Hand-over after the visit to the university's planetary-robotics lab.

They need a six-wheeled rover with a robotic arm, a gripper and a camera, for a course in which students drive from the next room and fetch samples. The lab writes its own software. We would build two a year.

- **Site:** indoor beds of dry sand and gravel. Dusty, never wet.
- **Size:** the wheels must stand on the lab's 600 x 500 mm lift platform, under a bar 750 mm above it. The arm may overhang. One student carries it, so 7 kg at most.
- **Driving:** at least 0.25 m/s on the level, a 15° ramp, and turning on the spot. With any one wheel on a 40 mm stone, the other five stay on the ground.
- **Arm:** picks up 0.1 kg samples, 20 to 60 mm across, from level floor ahead of the front wheels, over a strip at least 80 mm deep. It must not sink when the power goes.
- **View:** ahead, to both sides, and of the sample as it is gripped.
- **Their equipment, to be fitted:** 11.1 V, 5 Ah packs (138 x 44 x 28 mm, XT60 plug); a webcam 71 wide, 32 high and 26 deep with a 1/4-20 tripod thread; a Raspberry Pi Zero 2 W. One pack must last a 45-minute class.
- **Safety:** a stop button on the rover. After a stop nothing moves until someone starts it again at the rover.
- **Repair:** students change motors and boards with hand tools.
- **Price:** material, bought parts and outside work under 1,200 euros a rover.

Our shop is the usual one for research equipment: welding, milling, turning, folding, routing, woodwork, and filament and resin printers. Suppliers do castings, mouldings, extrusions, powder printing, laser and water-jet cutting, plating and circuit boards.

The designer's answer:

Two rovers a year rule out tooling. Every piece has to come from stock, from a file or from a catalogue. I size at the brief's limit of 7 kg, or 69 N.

**Keeping six wheels down**

On a rigid chassis, a 40 mm stone under one wheel lifts others clear. Six sprung arms would follow the ground, but they share the load unevenly and need six springs and dampers. I choose a rocker on each side, with a two-wheel bogie at its front and one wheel at its rear. A bar across the body turns one rocker down as the other rises.

The bogie's wheels stand 155 mm apart, so the stone tilts it by asin(40/155) = 15°, and its stops allow 30°. Under a rear wheel the stone tilts the rocker by about 7°, shared between the two sides.

The bar is 4 mm aluminium. Its links are 50 N gas struts, which stay at full length in normal running and give way, damped, on a hard bump. A spring at each rear leg carries part of the arm's overhang.

Steering the corner wheels would take four more motors and pivots. The price aim decides for different speeds on the two sides. With 0.5 N m at the front and rear wheels and 0.4 N m at the middle ones, the thrust on 50 mm radius is 4 x 10 + 2 x 8 = 56 N. The ramp asks 69 x sin 15° = 18 N, plus perhaps 13 N of rolling drag in sand. Turning on the spot at a friction of 0.6 takes about 6 N m, and the wheels give 11 N m about the middle.

The weak point is the bogie's shape, with its pivot 160 mm up on a short base. At an estimated 24 N per bogie, it rears when the middle wheel pulls 24 x 73/160 = 11 N forward, or when the front wheel pulls 24 x 82/160 = 12.3 N backward. So the drivers limit the middle wheels to 8 N and the others to 11.8 N. The second margin is thin, and a forward climb unloads the bogies. Both have to be worked out from the weighed rover, and the limits cut if need be.

**A frame from water pipe**

Aluminium slot profile was the first candidate. The frame, hoops and mast foot take about 2.7 m of member. At roughly 0.45 kg/m, profile comes to 1.2 kg before brackets. PVC pipe of 20 x 2 mm weighs 0.43 kg, costs little, and its elbows and tees are bought and cemented. With half the rover on one side pipe, the moment at the axle is 13 N x 213 mm = 2.8 N m. On 425 mm³, net of the axle's hole, that is under 7 MPa, against some 10 MPa for lasting load on PVC pipe.

The price is that a cracked pipe must be sawn out, not unbolted.

The decks are 3 mm phenolic laminate, routed, with openings under the boards. The leg knuckles join two pipes at odd angles, carry the pivot bushes and include the swing stops. Milled, each would need several set-ups, so they are powder-printed nylon with the bush bores reamed afterwards. Motor brackets are bent from 2 mm aluminium. Rims are printed ABS under bought 100 x 35 mm tyres.

**An arm that stays up without power**

A turntable would add an axis, and the rover can turn itself. So the arm has only a shoulder, an elbow and a gripper. The upper arm is 322 mm long, and the fingertips lie about 340 mm beyond the elbow.

The payload alone asks 0.1 x 9.81 x 0.65 = 0.64 N m at the shoulder. With the arm's own weight and friction I estimate 4.7 N m. A gear motor on the joint would have to be some nine times stronger than the wheel motors, and would need a brake. A screw needs none: an M6 x 1 thread climbs at 3.4°, well under its friction angle. Bought linear actuators would eat into the price, so I build two, alike but for their length and the places of their switches, from a 600 rpm gear motor, a threaded rod, a brass nut and a tube that slides out of a PVC barrel.

The shoulder's lever runs from 67 to 114 mm. At 67 mm the screw must pull 70 N. At 0.33 A the motor gives (0.33 - 0.06) x 0.15 = 0.04 N m, which is 75 to 85 N at the nut, depending on grease. That is only 7% above an estimate, so it isn't shown to be enough. I don't simply raise the current, because the upper arm can pinch a hand against the front hoop. A trimmer on the arm's driver board sets each rover's shoulder to stall at 80 N. The elbow has at least 86 N on a 38 mm lever, which I rate at 3.2 N m, for about 1 N m of load. A 696 ball bearing takes each screw's thrust. Two steel stays lead the shoulder's thrust back to a square tube between the rails, so the fork under the shoulder isn't bent backwards.

The arm's links are 20 x 1 mm stainless tube, with no paint to scratch. In aluminium the upper one would be about 100 g lighter. I accept that.

The gripper has a worm between two 26-tooth wheels, so one motor closes both fingers equally. At a quarter efficiency, 0.2 x 26 x 0.25/2 = 0.65 N m per finger, or 4.9 N at each tip. Holding 0.1 kg at a friction of 0.3 takes 1.6 N. Acrylic plates, cut flat by laser, hold the gears.

**Seeing, power and wiring**

From deck height the arm would hide the sample, so the webcam stands on a mast, on two 9 g servos. They pan 90° each way and tilt 70° down. The fingertips at floor level lie 54° to 61° below the lens, but the arm still hides the sample's middle at both ends of the strip.

All motors at their limits draw 4 x 0.58 + 2 x 0.4 + 0.2 + 0.37 + 0.33 = 4.0 A. With servos and logic the pack gives about 5.4 A.

The stop button drops a self-holding relay, which only the start button on the rear panel pulls in again. A watchdog drops it too if the controller hangs. Leads run outside the pipes, taped and tied, with slack at each pivot. Motors plug into keyed sockets.

**Building it**

The lower frame is cemented round its bearers, and the axle goes through. Decks, boards and fork follow, then the hoops, bar, panel and battery. The legs hang on their journals under lock nuts. The arm is pinned on, the upper deck snaps onto its rails, the shoulder's actuator goes on above it, and the mast comes last. Each end switch is then slid until it opens at the end of its joint's range, and clamped. Two screws and the rod's pin free an actuator's barrel, so that the thread can be greased.

**Against the brief**

- Platform and bar: met. 528 x 448 mm over the tyres, 665 mm high with the camera tilted.
- 7 kg: open until the wheel brakes are chosen. Without them 6.3 kg is specified, from my tally by groups, which leaves 0.7 kg for them, the guards and any second camera, so the first one goes on the scales.
- 0.25 m/s: not shown. 60 rpm gives 0.31 m/s at 12 V, but the speed in sand on a low pack has to be worked out. Below 48 rpm the gearboxes must change.
- Ramp and turning on the spot: thrust suffices. Grip, and whether the bogies stay down, to be tested.
- 40 mm stone: met by geometry.
- 0.1 kg lift: open, 75 N against an estimated 70 N. The arm must be weighed and, if too heavy, lightened before release, and the lift is to be tested on each rover.
- 20 to 60 mm samples: the opening is met, as the tips go from about 5 to over 160 mm apart. Small ones are held only between the two points, so their hold is to be tested.
- 80 mm strip: met, about 95 mm, starting some 200 mm ahead of the front tyres.
- Arm holds unpowered: met by the thread's angle, 3.4° against at least 5.7° of friction.
- View: angles met, but sight of the sample missed. The gripper's motor hides its middle at the strip's far end, and the elbow's barrel at the near end. The camera must move, or a second one be added. What else the arm hides is to be tested.
- Their pack, webcam and computer: met.
- Driving from the next room: by the computer's wireless link, its reach to be tested.
- 45 minutes: open, with the wheel brakes' current still to be added. With everything at its limit without a pause, four-fifths of the pack would last 5 x 0.8/5.4 h = 44 minutes. With the arm at rest it is 5 x 0.8/4.5 h = 53 minutes, which leaves the brakes and any second camera about 0.8 A.
- Stop and restart: met on the level, missed on the ramp. There only the gearboxes' drag keeps the rover from rolling, as the wheels have no brakes. Before release the wheels must get brakes that close when the power goes, together good for more than 18 x 0.05 = 0.9 N m, which the model below lacks; how many wheels must share this for grip and to keep the bogies down, and what it adds in mass, current and price, has to be worked out.
- Motors and boards by hand tools: met. After a change of the shoulder's motor or the arm's driver board, the trimmer must be set again against a spring balance.
- Dust: to be tested. Nothing is sealed. If sand gets in, boards, worm and push tubes need covers.
- 1,200 euros: not costed. Pipe, home-made actuators and fixed wheels serve it.

Still open: the gap between upper arm and front hoop is open and closes to 7 mm, and with the arm right down the shoulder's barrel comes within about 3 mm of the same hoop. I estimate the pinch at under 140 N, to be measured, and hands stay off a moving arm. Both gaps need a guard, which isn't in the model yet. At the low ends of both joints the fingertips would lie 47 mm below the floor, so the lab's software must stop them earlier, which the lab has still to agree. The wheels have no encoders.

design.py (build123d, millimetres) builds the pieces and their assembly, and ends with product, the parts list, where each made piece names the folder of its shop programs. Its other words: bodies: what moves as one, the first standing still; joins: how the copies of a body hold; joints: a tree, each at 0 in the pose drawn; stops: copies that meet at the end of a range; loops: pins that close a linkage; couples: gears, screws, belts and cables; rolls: how it runs on the floor; springs: their two ends; cables: drawn only; order: each copy with the way it comes from, and how far; show: about six seconds of the product at work; along: threaded on before the wire is fixed; yearly: how many are made in a year; spec: the ratings, loads, sizes and flows of such a product; drives: what moves each axis; tools: tool points with their payload. Part 1 of 4:

FILE: design.py
"""Six-wheeled rocker-bogie sample rover: pipe frame, screw-driven arm, worm gripper and pan-tilt camera mast.

The front is at -x and the left side at -y.
"""

from contextlib import contextmanager
from math import acos, asin, atan2, cos, degrees, hypot, pi, radians, sin, sqrt, tan
from typing import NamedTuple

from build123d import *


# Clearance holes and edge breaks
M2_HOLE, M3_HOLE, M4_HOLE, M5_HOLE, M6_HOLE = 2.4, 3.4, 4.5, 5.5, 6.6
PILOT, EAR_HOLE = 1.6, 2.05  # for 2 mm tapping screws
LEAD_IN, WASHER_T = 0.5, 1.6

# Pipe and fittings
PIPE_D, PIPE_WALL, FITTING_D, SOCKET_D, SOCKET_DEPTH = 20, 2, 25, 20.1, 16
PIPE_R, FITTING_R = PIPE_D / 2, FITTING_D / 2
ELBOW_STOP, TEE_STOP = 13, 10.5  # from a fitting's middle to the pipe's end
COPE_STOP = 4  # from the crossing pipe's axis to a coped end's horns

# Frame
HALF_WIDTH, FRAME_Z, FRONT_X, REAR_X = 115, 195, -165, 180
FRONT_HOOP_X, REAR_HOOP_X, HOOP_Z = -56, 140, 335
RAIL_Z = HOOP_Z - ELBOW_STOP - TEE_STOP - 2 * SOCKET_DEPTH
MAST_Y, MAST_JOINT_Z, MAST_TOP_Z, MAST_LAP = 10, 450, 552, 30
MAST_D, MAST_WALL = 15.9, 1.5
SEAT_D, CAP_SEAT_D, CAP_SPIGOT = 16, 13, 14  # extruded bores run up to 0.8 small, so they are reamed where something goes in
CROSS_PIN_D = 3  # spring pins, ISO 8752

# Decks and panels
BOARD_T, CARD_T, CORNER_R = 3, 0.5, 2
SADDLE_D, SADDLE_H, SADDLE_T = 12, 3.7, FITTING_R - PIPE_R
DECK_Z, DECK_HALF = FRAME_Z + FITTING_R, 121
DECK_TOP = DECK_Z + BOARD_T
FRONT_DECK_X, REAR_DECK_X, UPPER_DECK_X = (-171, 20), (66, 226), (-10, 126)
UPPER_DECK_Z, UPPER_DECK_HALF = 301.5, 114
LEG_NOTCH = 21.5
BEARER_X = 4  # second bearer under the arm's base
FRONT_DECK_BOLTS = [(FRONT_X, -14), (-111, -HALF_WIDTH), (-111, HALF_WIDTH), (BEARER_X, -75), (BEARER_X, 75)]
REAR_DECK_BOLTS = [(92, -HALF_WIDTH), (92, HALF_WIDTH), (REAR_X, -77), (REAR_X, 77)]
CLIP_X, CLIP_W, CLIP_WALL, CLIP_MOUTH = (6, 108), 10, 2.6, 18.6  # the upper deck snaps on
DECK_SHEET = (-6, 119, -76, 108)  # x from, to; y from, to
DECK_WINDOWS = [(4, 110, -64, -18), (4, 110, 18, 92)]  # they lighten the upper deck under its sheet
PANEL_X, PANEL_H, PANEL_BOLT_H = REAR_HOOP_X + FITTING_R, 112, 20
PANEL_NOTCH = (30, 14)  # way for the battery's leads
PANEL_VENTS = [(-92, -26, 9, 35), (26, 70, 9, 35)]
STOP_AT, SWITCH_AT, FUSE_AT, START_AT = (45, 62), (5, 62), (-30, 62), (86, 44)  # across and up the panel
STOP_HOLE, SWITCH_HOLE, FUSE_HOLE = 22.3, 12.2, 12.2
START_THREAD, START_DEEP = 12, 20  # M12 push button
STOP_THREAD, STOP_DEEP, STOP_BLOCK = 13, 47, (38, 10)  # 22 mm emergency stop
SWITCH_CASE, SWITCH_BUSH, SWITCH_TAB, SWITCH_TABS = (17.5, 29, 20), 12, 8, (-9.5, 0)  # M12 toggle
BLOCK_AT, BLOCK_SIZE, BLOCK_PITCH = (-55, 96), (44, 16, 14), 36
SIDE_BOARD, SIDE_SHEET = (-28, 117, 262, 292), (-30, 126, 225, 314)  # x from, to; z from, to; the sheet is flat
SHEET_TAPE, SHEET_TAPES_X = (24, 22), (-18, 74)  # two strips on the side sheet, one below and one above its board
# The side board's front spacer stands ahead of all that the right strut sweeps. The rear one and the hoop's tee keep the deck's clip from sliding
SIDE_BOLTS_X, SIDE_SPACER_L = (-21, CLIP_X[1] - 9.5), 35

# Battery, boards and sonar
BATTERY, BATTERY_X = (44, 138, 28), 194
XT60, XT60_PITCH, XT60_AT = (16, 15.5, 8.2), 7.2, (194, -95)  # the pack's connector
STRAP_Y, STRAP_W, STRAP_T, STRAP_SLOT = 40, 16, 1, 4.5
PCB_T, PCB_LIFT, PCB_HOLE, PCB_MARGIN = 1.6, 6, 3.2, 4
DRIVER, CONTROLLER, COMPUTER = (66, 50), (110, 72), (65, 30)
COMPUTER_HOLES, USB_PORT, USB_NOSE = (58, 23), 9, (6.9, 1.85, 5.4)  # Raspberry Pi Zero, and its micro-USB B socket
COMPUTER_LIFT, USB_PLUG = 15, (11, 7.5, 18)  # the computer stands high, so that the webcam's plug passes over the next board
DRIVERS_AT = {"left": (104, -78), "arm": (104, -26), "right": (104, 78)}
CONTROLLER_AT, COMPUTER_AT = (-62, 63), (104, 26)
DRIVER_VENT, CONTROLLER_VENT, COMPUTER_VENT, BATTERY_VENT, VENT_R = (46, 34), (90, 50), (44, 22), (32, 52), 6  # openings in the decks under them
DRIVER_OUTPUTS = [(-26, -11.2), (-26, 0), (-26, 11.2)]
DRIVER_SUPPLY, DRIVER_LOGIC = (26, -10), (29, 7)
CONTROLLER_PLUGS = {"supply": (49, 14), "drives": (49, -1), "start": (51, -11), "computer": (51, -21), "left": (22, -31), "arm": (0, -31), "right": (-22, -31),
                    "pan": (38, 31), "tilt": (28, 31), "shoulder ends": (16, 31), "shoulder": (3, 31), "elbow ends": (-10, 31), "elbow": (-23, 31),
                    "grip": (-36, 31), "sonar": (-51, 14)}
# Keyed connectors by ways, pitch, length, width and height when mated: JST XH for the motors, JST VH for the supply
CONNECTORS = {"Motor": (2, 2.5, 7.4, 5.8, 9.8), "Power": (2, 3.96, 7.9, 8.5, 16.5), "Supply": (3, 3.96, 11.9, 8.5, 16.5)}
SOCKET_PINS = {2.5: (0.64, 1), 3.96: (1.14, 1.7)}  # by pitch: the square pin, and its hole
DRIVER_SOCKETS = [("Power", DRIVER_SUPPLY), *(("Motor", at) for at in DRIVER_OUTPUTS)]
CONTROLLER_SOCKETS = [("Supply", CONTROLLER_PLUGS["supply"]), ("Power", CONTROLLER_PLUGS["drives"])]
SONAR_Y, SONAR_RISE, SONAR, SONAR_EYES, SONAR_HOLES = -19, 8, (45, 20), 26, (40.6, 15.6)  # HC-SR04
SONAR_STAND, SONAR_BOSS = 17, 3.5  # from the front pipe's axis to the sonar's board, and the room for the parts on its back

# Wheels and gear motors
WHEEL_D, WHEEL_W, TREAD_DEPTH, LUGS, LUG_W, LUG_ANGLE = 100, 35, 2.5, 22, 8, 35
RIM_D, RIM_WALL, RIM_WEB, RIM_RIBS, RIM_HUB_D, RIM_SEAT, RIM_HUB_L, TYRE_STRETCH = 88, 2, 2.4, 6, 20, 12.6, 15.6, 2
AXLE_Z, FRONT_AXLE_X, MIDDLE_AXLE_X, REAR_AXLE_X = WHEEL_D / 2, -180, -25, 248
GEARBOX_D, GEARBOX_L, CAN_D, CAN_L, WHEEL_CAN_L = 37, 27, 28, 28, 21
NOSE_D, NOSE_L, SHAFT_D, SHAFT_FLAT, SHAFT_END, FLAT_L = 14, 10, 6, 5.5, 24, 12  # nose M14 x 1
ENCODER_L = 9
SHEET_T, NOSE_HOLE = 2, 14.3
AXLE_DROP, BRACKET_OUT, BRACKET_W, BRACKET_BOLTS = 35, 10, 42, 15  # motor bracket under the leg
CRUSH_D = 6  # sleeves through the leg take the bolts' pull
WHEEL_IN = 26  # from a leg's axis to its wheel
HUB_AF, HUB_L, HUB_HEX_L, HUB_GRUB = 12, 18, 6, 4  # 12 mm hexagon wheel hub

# Rockers and bogies
ROCKER_X, LEG_GAP = 48, 24
ROCKER_Y, BOGIE_Y = HALF_WIDTH + LEG_GAP, HALF_WIDTH + 2 * LEG_GAP
ROCKER_SLOPE, BOGIE_REACH, ROCKER_NOSE = 13.5, 150, 24
BOGIE_X, BOGIE_Z = ROCKER_X - BOGIE_REACH * cos(radians(ROCKER_SLOPE)), FRAME_Z - BOGIE_REACH * sin(radians(ROCKER_SLOPE))
ROCKER_SWING, BOGIE_SWING = 18, 30
LEG_STOP, LEG_TAIL = 13, 22  # a leg starts this far from its pivot and ends this far past its motor
LEG_PIN = LEG_STOP + SOCKET_DEPTH / 2  # a cross pin clocks each pipe in its socket
BUSH_BORE, BUSH_D, BUSH_L, BUSH_FLANGE, BUSH_T, BUSH_LEAD, END_PLAY = 10, 12, 10, 18, 1, 0.8, 0.1
KNUCKLE_W = FITTING_D - 1.2  # between the bushes' flanges
LEG_WIRES = {"front": 30, "middle": 110, "rear": 40}  # degrees inward from the top of the leg
LEG_TAPES = {"front": (68,), "middle": (74,), "rear": (68, 136)}
LEG_TIES, TIE_W, TIE_T, TIE_HEAD, TIE_TAIL = {"front": 86, "middle": 88, "rear": 200}, 2.5, 1, (4, 4.5), 7
STOP_HALF, STOP_T = 20, 8  # roof-shaped stop under the next pipe


def leg(x, z, axle_x):
    """Slope of a leg from its pivot, and how far along it the motor hangs."""
    reach = hypot(axle_x - x, z - AXLE_Z)
    return degrees(asin((z - AXLE_Z) / reach) - asin(AXLE_DROP / reach)), sqrt(reach**2 - AXLE_DROP**2)


REAR_SLOPE, REAR_ALONG = leg(ROCKER_X, FRAME_Z, REAR_AXLE_X)
FRONT_SLOPE, FRONT_ALONG = leg(BOGIE_X, BOGIE_Z, FRONT_AXLE_X)
MIDDLE_SLOPE, MIDDLE_ALONG = leg(BOGIE_X, BOGIE_Z, MIDDLE_AXLE_X)
KNUCKLES = {"rocker": (ROCKER_SLOPE, REAR_SLOPE), "bogie": (FRONT_SLOPE - ROCKER_SLOPE, MIDDLE_SLOPE + ROCKER_SLOPE)}  # the legs' angles below the next pipe

# Differential, struts and springs
# The bar has 5 mm of room under the upper deck, and 50 N in the struts bend it up by 1.1 mm at the deck's edge
BAR_X, BAR_W, BAR_MIDDLE_W, BAR_T, BAR_BEND_R, BAR_HALF = 56, 22, 58, 4, 5, 130
BEARER_W, BEARER_WALL, SHOE_W, SHOE_R, SHOE_SHOULDER, SHOE_SPIGOT = 20, 1.5, 26, 12, 14, 20  # square tube between the rails, and its end pieces
BEARER_HALF = HALF_WIDTH - SHOE_SHOULDER
BEARER_PIN = BEARER_HALF - SHOE_SPIGOT / 2
BAR_COLLAR = 1.8
BAR_Z = RAIL_Z + BEARER_W / 2 + BUSH_T + END_PLAY + BAR_COLLAR
STRUT_L, STRUT_STROKE, STRUT_D, STRUT_BODY, STRUT_ROD_D, STRUT_ALONG = 185, 60, 15, 90, 6, 104  # gas spring 6/15, fully out
STRUT_BINDING_AT = 19  # from the upper ball
BALL_D, BALL_RISE, BALL_HEAD_D, BALL_SHANK, BALL_THREAD = 8, 9, 13, 16, 10  # its ball ends, M6
STRUT_FOOT = (ROCKER_X - STRUT_ALONG * cos(radians(ROCKER_SLOPE)), FRAME_Z - STRUT_ALONG * sin(radians(ROCKER_SLOPE)))
BAR_RISE = STRUT_FOOT[1] + sqrt(STRUT_L**2 - (BAR_X - STRUT_FOOT[0]) ** 2 - (ROCKER_Y + PIPE_R - BAR_HALF) ** 2) - BAR_Z
SPRING_Z, SPRING_D, SPRING_WIRE, SPRING_COIL_L, HOOK_R, HOOK_ARC = 246, 11, 1.1, 74, 4, 255
EYE_ALONG, EYE_RISE, EYE_R, EYE_WIRE = 175, 30, 5.5, 3
SPOOL_D, SPOOL_NECK = 12, 8

# Arm
ARM_Y, SHOULDER_X, SHOULDER_Z = -16, -30, 284
UPPER_ARM_L, UPPER_ARM_PITCH, FOREARM_PITCH = 322, 17, -41.5
SHOULDER_RANGE, ELBOW_BEND = (-15, 15), (15, 80)  # between the actuators' end switches; at the low ends the fingertips reach 47 mm below the floor
ARM_D, ARM_WALL, ELBOW_CLEAR = 20, 1, 22
ARM_R = ARM_D / 2
# Plugs close both tubes at the elbow. The forearm's has a heel, round about the pivot, that runs in the hollow of the other: no gap opens there for a finger
FOREARM_TAIL, HEEL_R, HEEL_GAP, HEEL_FRONT, HEEL_DROP = 12, 18, 1, 11, 7.5
SPIGOT_D, SPIGOT_BORE, SPIGOT_L = ARM_D - 2 * ARM_WALL - 0.3, 13, 22
BASE_X, BASE_D, BASE_T = -16, 70, 6
FORK_W, FORK_GAP, FORK_T, FORK_BEND_R, FORK_BOLTS, FORK_END = 22, 39, 2, 3, 9, 10
CHEEK_GAP, CHEEK_R, CHEEK_T, CHEEK_BOLTS = ARM_D + 2 * SADDLE_T, 8, 2, (-62, -37)  # two straps for the elbow's hinge
STAY_OFF, STAY_HOOK_R = 5, 20  # two stays take the actuator's pull from the shoulder to the bar's bearer
ARM_SLEEVE_D, ARM_BUSH_D, ARM_BUSH_FLANGE = 7, 10, 14
ARM_SADDLE, ARM_SADDLE_D, ARM_SADDLE_BOLT = (125, 200), 26, 165
LIFT_PIN, ELBOW_TRUNNION = (195, 44), (133, -21)  # along and above the upper arm
LIFT_ASIDE = 10  # the shoulder's actuator lies this far to the left of the arm, where it comes down beside the mast's tee
COLLAR, COLLAR_D, COLLAR_BOLT, FOREARM_PIN = (76, 104), 25, 90, (120, -18)  # along and above the forearm
LIFT_TRUNNION = (13, 32)  # behind and above the rear hoop's bar: so high that the barrel clears the front hoop with the arm right down
LUG_R, EAR_T, SLIDE_FIT = 7, 5, 0.3
TAPE_T, LEAD_D, ARM_LEADS_D, MOTOR_WRAP = 0.3, 2.4, 4.4, (-42, -3)
MOTOR_TAPE, BARREL_TAPES, BINDING_AT, BINDING_WIRE = -50, (38, 102), 136, 0.8  # along the shoulder's actuator

# Screw actuators, measured from the gearbox's face
BARREL_D, BARREL_WALL, BARREL_BORE, PUSH_D, PUSH_WALL = 22.2, 2.25, 18.5, 16, 1  # the pipe's bore of 17.1 to 18.2 is reamed right through
PUSH_BORE = PUSH_D - 2 * PUSH_WALL
LIFT_MOUTH, ELBOW_MOUTH, LIFT_ROD_L, ELBOW_ROD_L = 213, 151, 200, 113
YOKE_W, YOKE_H, TRUNNION_BACK, TRUNNION_DROP, YOKE_ARM_W = 64, 44, 54, 22, 12
BARREL_START, COUPLING_START, BARREL_SCREWS, BEARING_START = 10, 11, 26, 32
THRUST_D, THRUST_W = 15, 5  # ball bearing 696
KEEPER_D, KEEPER_L, KEEPER_NOSE, KEEPER_SLOT = 16, 5, 1.5, (2, 1)  # ring M16 x 1, slotted for a tube spanner
MAGNET = (15, 9, 3)  # ring magnet on the lead nut
# At an end switch the magnet gives 8 mT abreast, 3.7 mT at 5 mm, none at 8 mm and 2 mT at most beyond. The switch opens at 3.5 to 4.5 mT, so only within its reach
REED_D, REED_L, REED_REACH = 5, 17, 5
REED_OFF = BARREL_D / 2 + 1 + REED_D / 2
# A peg locates each saddle on its barrel. The switch slides 4 mm each way in the saddle, and is clamped where it opens with the joint at its end
REED_SADDLE, REED_WALL, REED_SLIT, REED_SCREW, REED_PEG_HOLE, REED_PEG_L = 9, 1.5, 1, REED_OFF + 6, 3, 1.3
REED_GRIP = REED_D + 2 * REED_WALL
REED_SADDLES = {"shoulder": ((69, 127), -135), "elbow": ((42, 137), 45)}  # how far along the barrel, and where round it
SCREW_D, SCREW_PITCH, SCREW_START, SCREW_L = 6, 1, 25, 115
GRUB_AT, GUIDE_L, GUIDE_FLANGE = 18, 11, 3
EYE_NECK, EYE_HEAD_R, TONGUE_T, PIN_D = 12, 6, 6, 5
PIN_GRIP = TONGUE_T + SLIDE_FIT + 2 * EAR_T

# Gripper, along, across and above the forearm
MODULE, TEETH, GEAR_W, WORM_PITCH_R, WORM_L, BACKLASH = 1.5, 26, 6, 6, 16, 0.2
GEAR_S, GEAR_N, GEAR_HALF = 204, -23, MODULE * TEETH / 2 + WORM_PITCH_R
CRANK_ANGLE, CRANK_L, PEG_AT, PEG_D = 2.25 * 360 / TEETH, 31, 10, 5
GRIP_RANGE = (-11.5, 23.5)
HUB_LUG_W, HUB_LUG = 4, (11, 14)  # a lug on each gear's hub meets the nose block at full opening
POST_D = 6
PLATE_UNDER = -ARM_R - BOARD_T
PLATE_GAP = PLATE_UNDER - (GEAR_N - GEAR_W / 2 - 2 * BOARD_T - SLIDE_FIT)
PLATE_EDGE = [(166, 13.5), (166, 30), (190, 33), (212, 31), (239, 15)]
PLATE_SEAMS = [((234, -16), (201, -4)), ((201, -4), (226, 19))]
GRIP_MOTOR_S, GRIP_MOTOR_D, GRIP_MOTOR_L, GRIP_MOTOR_SCREWS, MOTOR_WALL = 179, 25, 48, 17, 3
GRIP_ENCODER_L = 8
NOSE_S, NOSE_HALF, NOSE_SCREWS = (226, 236), 14, (231, 10)
GRIP_SHAFT_D, GRIP_SHAFT_FLAT, WORM_HUB_D, WORM_HUB_L, WORM_NECK_D, WORM_BORE_L = 4, 3.5, 10, 7, 8, 9.5
# A flanged ball bearing F686 takes the worm's thrust in gripping. At the fingers' open stop the worm's hub bears on the motor block
NOSE_BEARING_D, NOSE_BEARING_W, NOSE_FLANGE, NOSE_SEAT_D = 13, 5, (15, 1), 12.95
WORM_START, WORM_SHOULDER = GRIP_MOTOR_S + MOTOR_WALL + END_PLAY - GEAR_S, NOSE_S[0] - NOSE_FLANGE[1] - GEAR_S
WORM_GRUB, WORM_LEAD, WORM_FLANK = WORM_START + WORM_HUB_L / 2, pi * MODULE, 20
WORM_ROOT_R, WORM_TIP_R = WORM_PITCH_R - 1.25 * MODULE, WORM_PITCH_R + MODULE
WORM_ROOT_GAP = WORM_LEAD / 2 + BACKLASH - 2 * 1.25 * MODULE * tan(radians(WORM_FLANK))
# Both ends of the worm are chamfered at 45 degrees to below the root, so that the thread runs out without a fin. The wheels touch its crest within 4.1 mm of the middle
WORM_CHAMFER = WORM_TIP_R - WORM_NECK_D / 2
WORM_CREST_L = WORM_L - 2 * WORM_CHAMFER
WRIST_S, WRIST_BOLTS, WRIST_SCREWS, WRIST_SCREW_HALF = 174.5, 10.5, 4, 22
FINGER_ROOT_R = 17.5
FINGER_EDGE = [(-7, 16), (78, 61), (139, 10), (134, 4), (77, 42), (28, -2), (9, -15)]  # from the gear's axis
TIP_SCREWS, TIP_H, TIP_R = [(81.5, 49), (105.5, 29.5)], 17, 5.5
TIP_EDGE = [(140, 9), (134, 3.5), (118, 13), (109, 14), (101, 13), (100, 16), (106, 21.5)]

# Camera head; sizes of the 9 g micro servo from its ears' underside
SERVO_L, SERVO_W, SERVO_AXIS, SERVO_DOWN, SERVO_UP, SERVO_COLLAR = 22.8, 12.2, 6.1, 15.9, 6.8, 10.8
SERVO_EARS, SERVO_EAR_T, SERVO_HOLES = (-10.9, 21.5), 2.5, (-8.6, 19.2)
HORN_TOP, HORN_T, HORN_R, HORN_TIP_R, HORN_L = 15.3, 1.5, 3.5, 2.2, 15.8
CAP_FLOOR = 2
PAN_Z = MAST_TOP_Z + CAP_FLOOR + 0.5 + SERVO_DOWN
CRADLE_HALF, CRADLE_T, CRADLE_W, TILT_RISE, TILT_LUG = 36, 5, 16, 36, 8
CRADLE_IN = CRADLE_HALF - CRADLE_T
TILT_SERVO_Y = CRADLE_IN + HORN_T - HORN_TOP
CAMERA, CAMERA_R, CAMERA_Y, CAMERA_RISE, CARRIER_T = (26, 71, 32), 8, -5, 11, 4
PIN_SPACER_L = 5  # on the tilt pin, outside the cradle
PAN_RANGE, TILT_RANGE = 90, (-70, 40)  # at and under floor level the fingertips lie 54 to 65 degrees below the lens


class Tube(NamedTuple):
    """A length of pipe along x. holes: (x, "y" or "z", diameter), through both walls. coped: x of the pipes along y that it butts on.
    reamed: (diameter, depth) of a seat in its far end. pegged: (x, degrees from y toward z, diameter) of holes through one wall."""
    start: float
    end: float
    holes: tuple = ()
    coped: tuple = ()
    d: float = PIPE_D
    wall: float = PIPE_WALL
    reamed: tuple = ()
    pegged: tuple = ()


def across(*holes):
    return Tube(ELBOW_STOP - HALF_WIDTH, HALF_WIDTH - ELBOW_STOP, holes)


def bearer(*holes):
    return Tube(COPE_STOP - HALF_WIDTH, HALF_WIDTH - COPE_STOP, holes, (-HALF_WIDTH, HALF_WIDTH))


def hoop_leg(*holes):
    return Tube(COPE_STOP, RAIL_Z - TEE_STOP - FRAME_Z, holes, (0,))


def wheel_leg(along, *holes):
    return Tube(LEG_STOP, along + LEG_TAIL, ((LEG_PIN, "y", CROSS_PIN_D), *holes, *((along + way * BRACKET_BOLTS, "z", CRUSH_D) for way in (-1, 1))))


def barrel(mouth, saddles, angle):
    end = mouth - GUIDE_FLANGE
    return Tube(BARREL_START, end, ((BARREL_SCREWS, "y", M3_HOLE),), d=BARREL_D, wall=BARREL_WALL, reamed=(BARREL_BORE, end - BARREL_START),
                pegged=tuple((x, angle, REED_PEG_HOLE) for x in saddles))


def push_tube(length):
    return Tube(GUIDE_FLANGE - length, -EYE_NECK, d=PUSH_D, wall=PUSH_WALL)


SIDE_PIPE = Tube(FRONT_X + ELBOW_STOP, REAR_X - ELBOW_STOP,
                 ((ROCKER_X, "y", BUSH_BORE + 0.1), *((x, "z", M4_HOLE) for x, y in FRONT_DECK_BOLTS + REAR_DECK_BOLTS if y == HALF_WIDTH)))
FRONT_PIPE = across(*((y, "z", M4_HOLE) for x, y in FRONT_DECK_BOLTS if x == FRONT_X))
REAR_PIPE = across(*((y, "z", M4_HOLE) for x, y in REAR_DECK_BOLTS if x == REAR_X))
FORK_BEARER = bearer(*((ARM_Y + way * FORK_BOLTS, "z", M4_HOLE) for way in (-1, 1)))
DECK_BEARER = bearer((ARM_Y, "z", M4_HOLE), *((y, "z", M4_HOLE) for x, y in FRONT_DECK_BOLTS if x == BEARER_X))
FRONT_POST = hoop_leg()
REAR_POST = hoop_leg((DECK_TOP + PANEL_BOLT_H - FRAME_Z, "y", M4_HOLE), (SPRING_Z - FRAME_Z, "z", M5_HOLE))
NIPPLE = Tube(TEE_STOP, HOOP_Z - RAIL_Z - ELBOW_STOP)
LEFT_RAIL = Tube(FRONT_HOOP_X + TEE_STOP, REAR_HOOP_X - TEE_STOP, ((BAR_X, "z", CROSS_PIN_D),))
RIGHT_RAIL = LEFT_RAIL._replace(holes=(*LEFT_RAIL.holes, *((x, "y", M4_HOLE) for x in SIDE_BOLTS_X)))
LEFT_HOOP_BAR = Tube(ELBOW_STOP - HALF_WIDTH, MAST_Y - TEE_STOP)
RIGHT_HOOP_BAR = Tube(MAST_Y + TEE_STOP, HALF_WIDTH - ELBOW_STOP)
REAR_HOOP_BAR = across((ARM_Y - LIFT_ASIDE, "z", M4_HOLE))
MAST_FOOT = Tube(HOOP_Z + TEE_STOP, MAST_JOINT_Z, reamed=(SEAT_D, MAST_LAP))
MAST = Tube(MAST_JOINT_Z - MAST_LAP, MAST_TOP_Z, d=MAST_D, wall=MAST_WALL, reamed=(CAP_SEAT_D, CAP_SPIGOT + 1))
PLUG_D, PLUG = 15.9, (STRUT_ALONG - 13, BOGIE_REACH + ROCKER_NOSE)  # 5/8 inch rod in the rocker arm
PLUG_HOLE = BUSH_BORE + 0.3  # the pipe's holes locate the bogie's pin and the stud's sleeve, and these clock the plug while their epoxy is wet
ROCKER_ARM = Tube(LEG_STOP, PLUG[1], ((LEG_PIN, "y", CROSS_PIN_D), (STRUT_ALONG, "y", BUSH_BORE), (BOGIE_REACH, "y", BUSH_BORE)), reamed=(SEAT_D, PLUG[1] - PLUG[0]))
REAR_LEG = wheel_leg(REAR_ALONG, (EYE_ALONG, "z", M4_HOLE))
FRONT_LEG, MIDDLE_LEG = wheel_leg(FRONT_ALONG), wheel_leg(MIDDLE_ALONG)
UPPER_ARM = Tube(-14, UPPER_ARM_L - ELBOW_CLEAR, ((0, "y", ARM_BUSH_D), (ARM_SADDLE_BOLT, "z", M4_HOLE),
                                                  *((UPPER_ARM_L + x, "y", M5_HOLE) for x in CHEEK_BOLTS)), d=ARM_D, wall=ARM_WALL)
FOREARM = Tube(-FOREARM_TAIL, 194, ((0, "y", ARM_BUSH_D), (COLLAR_BOLT, "y", M4_HOLE),
                          *((WRIST_S + way * WRIST_BOLTS, "y", M5_HOLE) for way in (-1, 1))), d=ARM_D, wall=ARM_WALL)
LIFT_BARREL, ELBOW_BARREL = barrel(LIFT_MOUTH, *REED_SADDLES["shoulder"]), barrel(ELBOW_MOUTH, *REED_SADDLES["elbow"])
LIFT_TUBE, ELBOW_TUBE = push_tube(LIFT_ROD_L), push_tube(ELBOW_ROD_L)


class Round(NamedTuple):
    """A turned piece about z. outside: (diameter, from, to) in rising z; a cone joins two that stand apart. inside: the same for its bores."""
    outside: tuple
    inside: tuple = ()
    edge: float = 0.3


def sleeve(d, length, bore):
    return Round(((d - 0.06, 0, length),), ((bore, 0, length),), 0.2)


def arm_bush(gap):
    shoulder = gap / 2 - ARM_R - 2 * END_PLAY
    return Round(((ARM_BUSH_FLANGE, 0, shoulder), (ARM_BUSH_D + 0.06, shoulder, shoulder + 9)), ((ARM_SLEEVE_D, 0, shoulder + 9),))


# The lock nut draws its washer against the journal's shoulder, with 2.5 N m. The knuckle keeps 0.5 mm of end play, for which the shim is chosen
SHIM_T, SHIM_D, JOURNAL_D, RELIEF_D, RELIEF_W, STUB_L, PIVOT_PLAY = 1, 16, BUSH_BORE - 0.05, 4.7, 2, 11, 0.5
PIVOT_L = SHIM_T + KNUCKLE_W + 2 * BUSH_T + PIVOT_PLAY


def journal(start, pipe_face):
    end = pipe_face + PIVOT_L
    return (JOURNAL_D, start, end), (RELIEF_D, end, end + RELIEF_W), (6, end + RELIEF_W, end + STUB_L)


AXLE_END = journal(HALF_WIDTH + PIPE_R, HALF_WIDTH + PIPE_R)
ROCKER_AXLE = Round((*((d, -high, -low) for d, low, high in AXLE_END[::-1]), (BUSH_BORE, -AXLE_END[0][1], AXLE_END[0][1]), *AXLE_END), edge=0.6)
PIN_HEAD = (14, -PIPE_D - 2.5, -PIPE_D)
BOGIE_PIN = Round((PIN_HEAD, *journal(-PIPE_D, 0)), edge=0.6)
# The strut's lower stud screws into a sleeve right through the rocker arm, and its hexagon seats on the sleeve's end, with 3 N m
STUD_SLEEVE = Round((PIN_HEAD, (JOURNAL_D, -PIPE_D, 0)), ((6, PIN_HEAD[1], 0),))
BAR_SLEEVE_L = BAR_COLLAR + BEARER_W + 2 * BUSH_T + 2 * END_PLAY
BAR_SLEEVE = Round(((BUSH_FLANGE, 0, BAR_COLLAR), (JOURNAL_D, BAR_COLLAR, BAR_SLEEVE_L)), ((6.2, 0, BAR_SLEEVE_L),), 0.3)
CRUSH_SLEEVE = sleeve(CRUSH_D, PIPE_D + SADDLE_T, 4.1)
FORK_SLEEVE, ELBOW_SLEEVE = sleeve(ARM_SLEEVE_D, FORK_GAP, 5.2), sleeve(ARM_SLEEVE_D, CHEEK_GAP, 5.2)
GEAR_POST = sleeve(POST_D, PLATE_GAP, 3.2)
SHOULDER_BUSH, ELBOW_BUSH = arm_bush(FORK_GAP), arm_bush(CHEEK_GAP)
SPOOL_L = LEG_GAP - PIPE_R + 1.5
SPRING_SPOOL = Round(((SPOOL_D, 0, SPOOL_L - 3), (SPOOL_NECK, SPOOL_L - 3, SPOOL_L)), ((5.2, 0, SPOOL_L),))
BEARING_END = BEARING_START + THRUST_W
KEEPER_END = BEARING_END + KEEPER_L
SOCKET_COLLAR_D, SOCKET_BLEND, SOCKET_LIP = 24, 3, SHEET_T + 1  # the collar blends into the yoke at 45 degrees
BARREL_SOCKET = Round(((SOCKET_COLLAR_D + 2 * SOCKET_BLEND, SHEET_T, SOCKET_LIP), (SOCKET_COLLAR_D, SOCKET_LIP, BARREL_START), (BARREL_BORE - 0.1, BARREL_START, KEEPER_END)),
                      ((NOSE_D, SHEET_T, NOSE_L + 1), (NOSE_D - 1, NOSE_L + 1, BEARING_START), (THRUST_D, BEARING_START, BEARING_END), (KEEPER_D, BEARING_END, KEEPER_END)))
COUPLING = Round(((11.5, COUPLING_START, BEARING_START - 1), (8.5, BEARING_START - 1, BEARING_START)), ((SHAFT_D, COUPLING_START, BEARING_START),))
WORM = Round(((WORM_HUB_D, WORM_START, WORM_START + WORM_HUB_L), (WORM_NECK_D, WORM_START + WORM_HUB_L, -WORM_L / 2), (2 * WORM_TIP_R, -WORM_CREST_L / 2, WORM_CREST_L / 2),
              (WORM_NECK_D, WORM_L / 2, WORM_SHOULDER), (POST_D, WORM_SHOULDER, WORM_SHOULDER + NOSE_BEARING_W + 2)), ((GRIP_SHAFT_D, WORM_START, WORM_START + WORM_BORE_L),))
KEEPER = Round(((THRUST_D - 0.3, 0, KEEPER_NOSE), (KEEPER_D, KEEPER_NOSE, KEEPER_L)), ((12.5, 0, KEEPER_L),), 0.2)
GUIDE_BUSH = Round(((BARREL_D, 0, GUIDE_FLANGE), (BARREL_BORE - 0.1, GUIDE_FLANGE, GUIDE_L)), ((PUSH_D + 0.2, 0, GUIDE_L),))
LEAD_NUT = Round(((MAGNET[1] - 0.1, -MAGNET[2], 0), (BARREL_BORE - 0.3, 0, GUIDE_FLANGE), (PUSH_BORE - 0.1, GUIDE_FLANGE, 10)), ((SCREW_D, -MAGNET[2], 10),))
ROD_EYE = Round(((PUSH_BORE - 0.1, -EYE_NECK - 8, -EYE_NECK), (PUSH_D, -EYE_NECK, 1.5 - EYE_NECK), (2 * EYE_HEAD_R, 1.5 - EYE_NECK, 0)),
                ((SCREW_D + 1, -EYE_NECK - 8, -EYE_NECK - 2),))  # room for the lead screw's end


class Bent(NamedTuple):
    """A sheet on z = 0 whose flange folds up along y, from y0 to y1; the bend starts at x, and at -x too if it is a U."""
    t: float
    r: float
    x: float
    y0: float
    y1: float
    u: bool = False


MOTOR_BRACKET = Bent(SHEET_T, SHEET_T, AXLE_DROP - FITTING_R - 2 * SHEET_T, -BRACKET_W / 2, BRACKET_W / 2)
YOKE = Bent(SHEET_T, SHEET_T, FORK_GAP / 2 - SHEET_T, -YOKE_H / 2, YOKE_ARM_W - YOKE_H / 2, True)
FORK = Bent(FORK_T, FORK_BEND_R, FORK_GAP / 2 - FORK_BEND_R, -FORK_W / 2, FORK_W / 2, True)
BAR = Bent(BAR_T, BAR_BEND_R, BAR_HALF - BAR_T - BAR_BEND_R, -BAR_W / 2, BAR_W / 2, True)
WRIST_BRACKET = Bent(SHEET_T, SHEET_T, -ARM_R - 2 * SHEET_T, -WRIST_BOLTS - 7, WRIST_BOLTS + 7)
FORK_Z = DECK_TOP + BASE_T
FORK_LEG = SHOULDER_Z + FORK_END - FORK_Z - FORK_T - FORK_BEND_R


# Features that many pieces share
def rod(d, start, end, mode=Mode.ADD):
    axis = Vector(end) - Vector(start)
    with Locations(Plane(start, z_dir=axis)):
        Cylinder(d / 2, axis.length, align=(Align.CENTER, Align.CENTER, Align.MIN), mode=mode)


def bore(d, start, end):
    rod(d, start, end, Mode.SUBTRACT)


def lead_in(d, at, inward):
    with Locations(Plane(at, z_dir=inward)):
        Cone(d / 2 + LEAD_IN, d / 2, LEAD_IN, align=(Align.CENTER, Align.CENTER, Align.MIN), mode=Mode.SUBTRACT)


def block(x0, x1, y0, y1, z0, z1, mode=Mode.ADD):
    with Locations(((x0 + x1) / 2, (y0 + y1) / 2, (z0 + z1) / 2)):
        Box(abs(x1 - x0), abs(y1 - y0), abs(z1 - z0), mode=mode)


def polygon(points, mode=Mode.ADD):
    turning = sum(a[0] * b[1] - b[0] * a[1] for a, b in zip(points, [*points[1:], points[0]]))
    Polygon(*(points if turning > 0 else points[::-1]), align=None, mode=mode)


def rectangle(x0, x1, y0, y1, r=CORNER_R, mode=Mode.ADD):
    with Locations(((x0 + x1) / 2, (y0 + y1) / 2)):
        RectangleRounded(x1 - x0, y1 - y0, r, mode=mode)


def disc(d, *centres, mode=Mode.ADD):
    with Locations(*centres):
        Circle(d / 2, mode=mode)


def holes(d, *centres):
    disc(d, *centres, mode=Mode.SUBTRACT)


def lobe(a, ra, b, rb, mode=Mode.ADD):
    """Two circles and their outer tangents."""
    way, spread = atan2(b[1] - a[1], b[0] - a[0]), acos((ra - rb) / hypot(b[0] - a[0], b[1] - a[1]))
    on = lambda centre, r, angle: (centre[0] + r * cos(angle), centre[1] + r * sin(angle))
    with BuildLine(mode=Mode.PRIVATE) as outline:
        ThreePointArc(on(a, ra, way + spread), on(a, ra, way + pi), on(a, ra, way - spread))
        Line(on(a, ra, way - spread), on(b, rb, way - spread))
        ThreePointArc(on(b, rb, way - spread), on(b, rb, way), on(b, rb, way + spread))
        Line(on(b, rb, way + spread), on(a, ra, way + spread))
    make_face(outline.edges(), mode=mode)


def polar(r, angle):
    return r * cos(radians(angle)), r * sin(radians(angle))


def corners(at, pitch):
    return [(at[0] + i * pitch[0] / 2, at[1] + j * pitch[1] / 2) for i in (-1, 1) for j in (-1, 1)]


def pcb_holes(at, size):
    return corners(at, (size[0] - 2 * PCB_MARGIN, size[1] - 2 * PCB_MARGIN))


def tube(size):
    with BuildPart() as part:
        with BuildSketch(Plane.YZ.offset(size.start)):
            Circle(size.d / 2)
            Circle(size.d / 2 - size.wall, mode=Mode.SUBTRACT)
        extrude(amount=size.end - size.start)
        if size.reamed:
            bore(size.reamed[0], (size.end - size.reamed[1], 0, 0), (size.end, 0, 0))
        for x, axis, d in size.holes:
            reach = Vector(0, size.d, 0) if axis == "y" else Vector(0, 0, size.d)
            bore(d, Vector(x, 0, 0) - reach, Vector(x, 0, 0) + reach)
        for x, angle, d in size.pegged:
            bore(d, (x, 0, 0), (x, *polar(size.d, angle)))
        for x in size.coped:
            bore(PIPE_D, (x, -size.d, 0), (x, size.d, 0))
    return part.part


def turned(size):
    (first, low, _), (last, _, high), edge = size.outside[0], size.outside[-1], size.edge
    steps = [(d / 2, z) for d, *span in size.outside for z in span]
    with BuildPart() as part:
        with BuildSketch(Plane.XZ):
            polygon([(0, low), (first / 2 - edge, low), (first / 2, low + edge), *steps[1:-1], (last / 2, high - edge), (last / 2 - edge, high), (0, high)])
        revolve(axis=Axis.Z)
        for d, start, end in size.inside:
            bore(d, (0, 0, start), (0, 0, end))
    return part.part


def plate(outline, thickness):
    with BuildPart() as part:
        extrude(outline, amount=thickness, dir=(0, 0, 1))
    return part.part


def folded(size, base, flange):
    """flange is drawn from the bend's end, with x pointing away from it."""
    with BuildPart() as wing:
        with BuildSketch(Plane.XZ.offset(-size.y1)):
            disc(2 * (size.r + size.t), (size.x, size.r + size.t))
            holes(2 * size.r, (size.x, size.r + size.t))
            with Locations((size.x, 0)):
                Rectangle(size.r + size.t, size.r + size.t, align=Align.MIN, mode=Mode.INTERSECT)
        extrude(amount=size.y1 - size.y0)
        extrude(Plane((size.x + size.r + size.t, 0, size.r + size.t), (0, 0, 1), (-1, 0, 0)) * flange, amount=size.t, dir=(-1, 0, 0))
    with BuildPart() as part:
        extrude(base, amount=size.t, dir=(0, 0, 1))
        add(wing.part)
        if size.u:
            mirror(wing.part, about=Plane.YZ)
    return part.part


# Pipes and tubes
def make_side_pipe():
    return tube(SIDE_PIPE)


def make_front_pipe():
    return tube(FRONT_PIPE)


def make_rear_pipe():
    return tube(REAR_PIPE)


def make_fork_bearer():
    return tube(FORK_BEARER)


def make_deck_bearer():
    return tube(DECK_BEARER)


def make_bar_bearer():
    with BuildPart() as part:
        with BuildSketch(Plane.YZ):
            Rectangle(BEARER_W, BEARER_W)
            Rectangle(BEARER_W - 2 * BEARER_WALL, BEARER_W - 2 * BEARER_WALL, mode=Mode.SUBTRACT)
        extrude(amount=BEARER_HALF, both=True)
        for d, x in (BUSH_D, 0), (CROSS_PIN_D, -BEARER_PIN), (CROSS_PIN_D, BEARER_PIN):
            bore(d, (x, 0, -BEARER_W), (x, 0, BEARER_W))
    return part.part


def make_front_post():
    return tube(FRONT_POST)


def make_rear_post():
    return tube(REAR_POST)


def make_nipple():
    return tube(NIPPLE)


def make_left_rail():
    return tube(LEFT_RAIL)


def make_right_rail():
    return tube(RIGHT_RAIL)


def make_left_hoop_bar():
    return tube(LEFT_HOOP_BAR)


def make_right_hoop_bar():
    return tube(RIGHT_HOOP_BAR)


def make_rear_hoop_bar():
    return tube(REAR_HOOP_BAR)


def make_mast_foot():
    return tube(MAST_FOOT)


def make_mast():
    return tube(MAST)


def make_rocker_arm():
    return tube(ROCKER_ARM)


def make_rear_leg():
    return tube(REAR_LEG)


def make_front_leg():
    return tube(FRONT_LEG)


def make_middle_leg():
    return tube(MIDDLE_LEG)


def make_upper_arm():
    return tube(UPPER_ARM)


def make_forearm():
    return tube(FOREARM)


def make_shoulder_barrel():
    return tube(LIFT_BARREL)


def make_elbow_barrel():
    return tube(ELBOW_BARREL)


def make_shoulder_push_tube():
    return tube(LIFT_TUBE)


def make_elbow_push_tube():
    return tube(ELBOW_TUBE)


def make_rocker_plug():
    with BuildPart() as part:
        rod(PLUG_D, (PLUG[0], 0, 0), (PLUG[1], 0, 0))
        for x in STRUT_ALONG, BOGIE_REACH:
            bore(PLUG_HOLE, (x, -PLUG_D, 0), (x, PLUG_D, 0))
    return part.part


# Turned pieces
def make_rocker_axle():
    return turned(ROCKER_AXLE)


def make_bogie_pin():
    return turned(BOGIE_PIN)


def make_stud_sleeve():
    return turned(STUD_SLEEVE)


def make_bar_sleeve():
    return turned(BAR_SLEEVE)


def make_fork_sleeve():
    return turned(FORK_SLEEVE)


def make_elbow_sleeve():
    return turned(ELBOW_SLEEVE)


def make_gear_post():
    return turned(GEAR_POST)


def make_shoulder_bush():
    return turned(SHOULDER_BUSH)


def make_elbow_bush():
    return turned(ELBOW_BUSH)


def make_spring_spool():
    return turned(SPRING_SPOOL)


def make_crush_sleeve():
    return turned(CRUSH_SLEEVE)


def make_bearing_keeper():
    with BuildPart() as part:
        add(turned(KEEPER))
        block(-KEEPER_D, KEEPER_D, -KEEPER_SLOT[0] / 2, KEEPER_SLOT[0] / 2, KEEPER_L - KEEPER_SLOT[1], KEEPER_L, Mode.SUBTRACT)
    return part.part


def make_guide_bush():
    return turned(GUIDE_BUSH)


def make_lead_nut():
    return turned(LEAD_NUT)


def make_barrel_socket():
    with BuildPart() as part:
        add(turned(BARREL_SOCKET))
        with BuildSketch(Plane.XZ):
            r = SOCKET_COLLAR_D / 2
            polygon([(r, SOCKET_LIP), (r + SOCKET_BLEND, SOCKET_LIP), (r, SOCKET_LIP + SOCKET_BLEND)])
        revolve(axis=Axis.Z)
        bore(4, (0, 0, GRUB_AT), (0, BARREL_D, GRUB_AT))  # way for the coupling's key
        bore(3, (-BARREL_D, 0, BARREL_SCREWS), (BARREL_D, 0, BARREL_SCREWS))  # M3, for the barrel
    return part.part


def make_coupling():
    with BuildPart() as part:
        add(turned(COUPLING))
        bore(3, (0, 0, GRUB_AT), (0, BARREL_D, GRUB_AT))  # M3
    return part.part


def make_worm():
    """Single start, right hand, about z; the gears' axes cross at z = 0."""
    half_gap = lambda r: WORM_ROOT_GAP / 2 + (r - WORM_ROOT_R) * tan(radians(WORM_FLANK))
    with BuildSketch(Plane.XZ) as section:
        polygon([(r, way * half_gap(r)) for r, way in ((WORM_ROOT_R, -1), (WORM_TIP_R + 0.3, -1), (WORM_TIP_R + 0.3, 1), (WORM_ROOT_R, 1))])
    groove = sweep(section.sketch, Helix(WORM_LEAD, WORM_LEAD, WORM_PITCH_R), is_frenet=True)
    with BuildPart() as part:
        add(turned(WORM))
        for turn in range(-2, 2):
            add(groove.moved(Pos(0, 0, turn * WORM_LEAD)), mode=Mode.SUBTRACT)
        bore(3, (0, 0, WORM_GRUB), (0, WORM_HUB_D, WORM_GRUB))  # M3
    return part.part


def make_rod_eye():
    with BuildPart() as part:
        add(turned(ROD_EYE))
        rod(2 * EYE_HEAD_R, (0, 0, -1), (0, 0, 0))
        Sphere(EYE_HEAD_R)
        for way in (-1, 1):
            block(way * TONGUE_T / 2, way * PUSH_D, -PUSH_D, PUSH_D, ROD_EYE.outside[1][2], PUSH_D, Mode.SUBTRACT)
        bore(PIN_D + 0.1, (-PUSH_D, 0, 0), (PUSH_D, 0, 0))
    return part.part


# Decks, panels and other flat pieces
def leg_notches(x):
    with Locations(*((x, way * (HALF_WIDTH + LEG_NOTCH / 2)) for way in (-1, 1))):
        SlotCenterToCenter(LEG_NOTCH, LEG_NOTCH, rotation=90, mode=Mode.SUBTRACT)


def vents(size, *centres):
    with Locations(*centres):
        RectangleRounded(*size, VENT_R, mode=Mode.SUBTRACT)


BASE_BOLTS = [(SHOULDER_X, ARM_Y - FORK_BOLTS), (SHOULDER_X, ARM_Y + FORK_BOLTS), (BEARER_X, ARM_Y)]
STRAP_SLOTS = corners((BATTERY_X, 0), (BATTERY[0] + STRAP_SLOT - 1, 2 * STRAP_Y))


def make_front_deck():
    with BuildSketch() as outline:
        rectangle(*FRONT_DECK_X, -DECK_HALF, DECK_HALF)
        leg_notches(FRONT_HOOP_X)
        holes(M4_HOLE, *FRONT_DECK_BOLTS, *BASE_BOLTS)
        holes(M3_HOLE, *pcb_holes(CONTROLLER_AT, CONTROLLER))
        vents(CONTROLLER_VENT, CONTROLLER_AT)
    return plate(outline.sketch, BOARD_T)


def make_rear_deck():
    with BuildSketch() as outline:
        rectangle(*REAR_DECK_X, -DECK_HALF, DECK_HALF)
        leg_notches(REAR_HOOP_X)
        holes(M4_HOLE, *REAR_DECK_BOLTS)
        holes(M3_HOLE, *(at for centre in DRIVERS_AT.values() for at in pcb_holes(centre, DRIVER)), *corners(COMPUTER_AT, COMPUTER_HOLES))
        with Locations(*STRAP_SLOTS):
            SlotCenterToCenter(STRAP_W, STRAP_SLOT, rotation=90, mode=Mode.SUBTRACT)
        vents(DRIVER_VENT, *DRIVERS_AT.values())
        vents(COMPUTER_VENT, COMPUTER_AT)
        vents(BATTERY_VENT, (BATTERY_X, 0))
    return plate(outline.sketch, BOARD_T)


def make_upper_deck():
    with BuildSketch() as outline:
        rectangle(*UPPER_DECK_X, -UPPER_DECK_HALF, UPPER_DECK_HALF)
        holes(20, (BAR_X, 0))  # room for the head of the differential's pivot
        for window in DECK_WINDOWS:
            rectangle(*window, 8, Mode.SUBTRACT)
    return plate(outline.sketch, BOARD_T)

def make_rear_panel():
    with BuildSketch() as outline:
        rectangle(-DECK_HALF, DECK_HALF, 0, PANEL_H)
        with Locations((0, 0)):
            RectangleRounded(PANEL_NOTCH[0], 2 * PANEL_NOTCH[1], 5, mode=Mode.SUBTRACT)
        holes(M4_HOLE, (-HALF_WIDTH, PANEL_BOLT_H), (HALF_WIDTH, PANEL_BOLT_H))
        holes(M3_HOLE, *((BLOCK_AT[0] + way * BLOCK_PITCH / 2, BLOCK_AT[1]) for way in (-1, 1)))
        for d, at in (STOP_HOLE, STOP_AT), (SWITCH_HOLE, SWITCH_AT), (FUSE_HOLE, FUSE_AT), (SWITCH_HOLE, START_AT):
            holes(d, at)
        for vent in PANEL_VENTS:
            rectangle(*vent, VENT_R, Mode.SUBTRACT)
    return plate(outline.sketch, BOARD_T)


def make_side_board():
    with BuildSketch() as outline:
        rectangle(*SIDE_BOARD)
        holes(M4_HOLE, *((x, RAIL_Z) for x in SIDE_BOLTS_X))
    return plate(outline.sketch, BOARD_T)


def make_side_sheet():
    with BuildSketch() as outline:
        rectangle(*SIDE_SHEET, 1)
        holes(10, *((x, RAIL_Z) for x in SIDE_BOLTS_X))
    return plate(outline.sketch, CARD_T)


def make_deck_sheet():
    with BuildSketch() as outline:
        rectangle(*DECK_SHEET, 1)
    return plate(outline.sketch, CARD_T)


def make_arm_base():
    with BuildSketch() as outline:
        disc(BASE_D, (BASE_X, ARM_Y))
        holes(M4_HOLE, *BASE_BOLTS)
    return plate(outline.sketch, BASE_T)


def make_elbow_cheek():
    with BuildSketch() as outline:
        lobe((CHEEK_BOLTS[0], 0), CHEEK_R, (0, 0), CHEEK_R + 1)
        holes(M5_HOLE, (0, 0), *((x, 0) for x in CHEEK_BOLTS))
    return plate(outline.sketch, CHEEK_T)


def make_shoulder_stay():
    """From the shoulder's bolt, at the origin, to a hook that comes up round the bearer."""
    x, y = BAR_X - SHOULDER_X, RAIL_Z - SHOULDER_Z
    with BuildSketch() as outline:
        lobe((0, 0), CHEEK_R, (x, y), STAY_HOOK_R)
        polygon([(-10, 9), (30, y + 8), (x + 25, y + 8), (x + 25, 25), (-10, 25)], Mode.SUBTRACT)
        half = (BEARER_W + SLIDE_FIT) / 2
        rectangle(x - half, x + half, y - half - 0.5, y + BEARER_W, 1, Mode.SUBTRACT)
        holes(M5_HOLE, (0, 0))
    return plate(outline.sketch, CHEEK_T)


PLATE_SCREWS = [(s, way * half) for way in (-1, 1) for s, half in ((GEAR_S, GEAR_HALF), NOSE_SCREWS)]
BLOCK_SCREWS = [(WRIST_S + step * WRIST_SCREWS, way * WRIST_SCREW_HALF) for way in (-1, 1) for step in (-1, 1)]
PEGS = [(-PEG_AT, 0), (PEG_AT, 0)]


def make_gripper_plate():
    edge = [(GRIP_MOTOR_S, PLATE_EDGE[0][1]), *PLATE_EDGE]
    with BuildSketch() as outline:
        polygon([*edge, *((s, -half) for s, half in edge[::-1])])
        fillet(outline.vertices(), CORNER_R)
        holes(M3_HOLE, *PLATE_SCREWS, *BLOCK_SCREWS)
    with BuildPart() as part:
        extrude(outline.sketch, amount=BOARD_T, dir=(0, 0, 1))
        with BuildSketch(Plane.XY.offset(BOARD_T)):
            for start, end in PLATE_SEAMS:
                lobe(start, 0.15, end, 0.15)
        extrude(amount=-0.3, mode=Mode.SUBTRACT)
    return part.part


def make_crank():
    with BuildSketch() as outline:
        lobe((0, 0), 16, (12, 0), 8)
        lobe((10, 0), 6.5, (CRANK_L, 0), 5.5)
        holes(POST_D + SLIDE_FIT, (0, 0))
        holes(PEG_D + SLIDE_FIT, *PEGS)
        holes(M3_HOLE, (CRANK_L, 0))
    return plate(outline.sketch, BOARD_T)


def make_finger():
    with BuildSketch() as outline:
        polygon(FINGER_EDGE)
        fillet(outline.vertices().filter_by(lambda corner: corner.X > FINGER_ROOT_R), 2.5)
        Circle(FINGER_ROOT_R)
        holes(POST_D + SLIDE_FIT, (0, 0))
        holes(PEG_D + SLIDE_FIT, *(polar(x, CRANK_ANGLE) for x, _ in PEGS))
        holes(M3_HOLE, polar(CRANK_L, CRANK_ANGLE), *TIP_SCREWS)
    return plate(outline.sketch, BOARD_T)


def make_cradle_strip():
    with BuildSketch() as outline:
        rectangle(-CRADLE_W / 2, CRADLE_W / 2, 0.5 - CRADLE_IN, CRADLE_IN - 0.5, 1)
        holes(M4_HOLE, (0, 0))  # way to the pan horn's screw
    return plate(outline.sketch, BOARD_T)


def pcb(size, sockets):
    with BuildSketch() as outline:
        Rectangle(*size)
        holes(PCB_HOLE, *pcb_holes((0, 0), size))
        for kind, at in sockets:
            ways, pitch, *_ = CONNECTORS[kind]
            with Locations(at), GridLocations(0, pitch, 1, ways):
                Circle(SOCKET_PINS[pitch][1] / 2, mode=Mode.SUBTRACT)
    return plate(outline.sketch, PCB_T)


def make_driver_board():
    return pcb(DRIVER, DRIVER_SOCKETS)


def make_arm_driver_board():
    return pcb(DRIVER, DRIVER_SOCKETS)


def make_controller_board():
    return pcb(CONTROLLER, CONTROLLER_SOCKETS)


# Bent pieces: each has a base and a flange
def motor_bracket_faces():
    size = MOTOR_BRACKET
    with BuildSketch() as base:
        Circle(13)
        polygon([polar(13, -115), (size.x - 4, size.y0), (size.x, size.y0), (size.x, size.y1), (size.x - 4, size.y1), polar(13, 115)])
        holes(NOSE_HOLE, (0, 0))
    with BuildSketch() as flange:
        polygon([(0, size.y0), (15, size.y0), (15, size.y1), (0, size.y1)])
        fillet(flange.vertices().group_by(Axis.X)[-1], CORNER_R)
        holes(M4_HOLE, *((BRACKET_OUT - size.t - size.r, way * BRACKET_BOLTS) for way in (-1, 1)))
    return base.sketch, flange.sketch


def yoke_faces():
    size, relief = YOKE, 2
    half = [(size.x, size.y0), (size.x, size.y1), (size.x - relief, size.y1), (size.x - relief, size.y1 + relief), (YOKE_W / 2, size.y1 + relief), (YOKE_W / 2, YOKE_H / 2)]
    pivot = (TRUNNION_BACK - size.r, -TRUNNION_DROP)
    with BuildSketch() as base:
        polygon([*half, *((-x, y) for x, y in half[::-1])])
        fillet(base.vertices().filter_by(lambda corner: abs(corner.X) > size.x + 1), 3)
        holes(NOSE_HOLE, (0, 0))
    with BuildSketch() as flange:
        polygon([(0, size.y0), pivot, (pivot[0] + LUG_R, pivot[1]), (pivot[0] + LUG_R, size.y1), (0, size.y1)])
        fillet(flange.vertices().group_by(Axis.X)[-1].sort_by(Axis.Y)[-1], 5)
        disc(2 * LUG_R, pivot)
        holes(M5_HOLE, pivot)
    return base.sketch, flange.sketch


def fork_faces():
    with BuildSketch() as base:
        Rectangle(2 * FORK.x, FORK_W)
        holes(M4_HOLE, (-FORK_BOLTS, 0), (FORK_BOLTS, 0))
    with BuildSketch() as flange:
        polygon([(0, FORK.y0), (FORK_LEG, FORK.y0), (FORK_LEG, FORK.y1), (0, FORK.y1)])
        holes(M5_HOLE, (FORK_LEG - FORK_END, 0))
    return base.sketch, flange.sketch


def bar_faces():
    with BuildSketch() as base:
        quarter = [(BAR.x, BAR_W / 2), (BAR.x - 8, BAR_W / 2), (12, BAR_MIDDLE_W / 2)]
        half = [*quarter, *((-x, y) for x, y in quarter[::-1])]
        polygon([*half, *((x, -y) for x, y in half[::-1])])
        holes(M6_HOLE, (0, 0))
    reach = BAR_RISE - BAR.t - BAR.r
    with BuildSketch() as flange:
        polygon([(0, BAR.y0), (reach, BAR.y0), (reach, BAR.y1), (0, BAR.y1)])
        disc(BAR_W, (reach, 0))
        holes(M6_HOLE, (reach, 0))
    return base.sketch, flange.sketch


def wrist_bracket_faces():
    size = WRIST_BRACKET
    with BuildSketch() as base:
        polygon([(-WRIST_SCREW_HALF - 6, size.y0), (size.x, size.y0), (size.x, size.y1), (-WRIST_SCREW_HALF - 6, size.y1)])
        fillet(base.vertices().group_by(Axis.X)[0], CORNER_R)
        holes(M3_HOLE, *((-WRIST_SCREW_HALF, way * WRIST_SCREWS) for way in (-1, 1)))
    with BuildSketch() as flange:
        polygon([(0, size.y0), (14, size.y0), (14, size.y1), (0, size.y1)])
        fillet(flange.vertices().group_by(Axis.X)[-1], CORNER_R)
        holes(M5_HOLE, *((ARM_R - size.t - size.r, way * WRIST_BOLTS) for way in (-1, 1)))
    return base.sketch, flange.sketch


def make_motor_bracket():
    return folded(MOTOR_BRACKET, *motor_bracket_faces())


def make_yoke():
    return folded(YOKE, *yoke_faces())


def make_shoulder_fork():
    return folded(FORK, *fork_faces())


def make_differential_bar():
    return folded(BAR, *bar_faces())


def make_wrist_bracket():
    return folded(WRIST_BRACKET, *wrist_bracket_faces())


# Printed pieces
def make_rim():
    r = RIM_D / 2
    with BuildPart() as part:
        with BuildSketch(Plane.XZ):
            polygon([(0, 0), (r - LEAD_IN, 0), (r, LEAD_IN), (r, WHEEL_W - LEAD_IN), (r - LEAD_IN, WHEEL_W), (r - RIM_WALL, WHEEL_W), (r - RIM_WALL, RIM_WEB),
                     (RIM_HUB_D / 2, RIM_WEB), (RIM_HUB_D / 2, RIM_HUB_L), (0, RIM_HUB_L)])
        revolve(axis=Axis.Z)
        with BuildSketch(Plane.XZ, mode=Mode.PRIVATE) as section:
            polygon([(RIM_HUB_D / 2 - 1, 1), (r - 1, 1), (r - 1, WHEEL_W - 4), (r - 8, RIM_SEAT), (RIM_HUB_D / 2 - 1, RIM_SEAT)])
        rib = extrude(section.sketch, amount=0.8, both=True, mode=Mode.PRIVATE)
        with PolarLocations(0, RIM_RIBS):
            add(rib)
        with BuildSketch():
            RegularPolygon((HUB_AF + SLIDE_FIT) / 2, 6, major_radius=False)
        extrude(amount=RIM_SEAT, mode=Mode.SUBTRACT)
        bore(M4_HOLE, (0, 0, 0), (0, 0, WHEEL_W))
    return part.part


def make_saddle_washer():
    """Its flat face is on z = 0, and the pipe runs along x above it."""
    with BuildPart() as part:
        rod(SADDLE_D, (0, 0, 0), (0, 0, SADDLE_H))
        bore(PIPE_D, (-PIPE_D, 0, FITTING_R), (PIPE_D, 0, FITTING_R))
        bore(M5_HOLE, (0, 0, 0), (0, 0, PIPE_R))
    return part.part
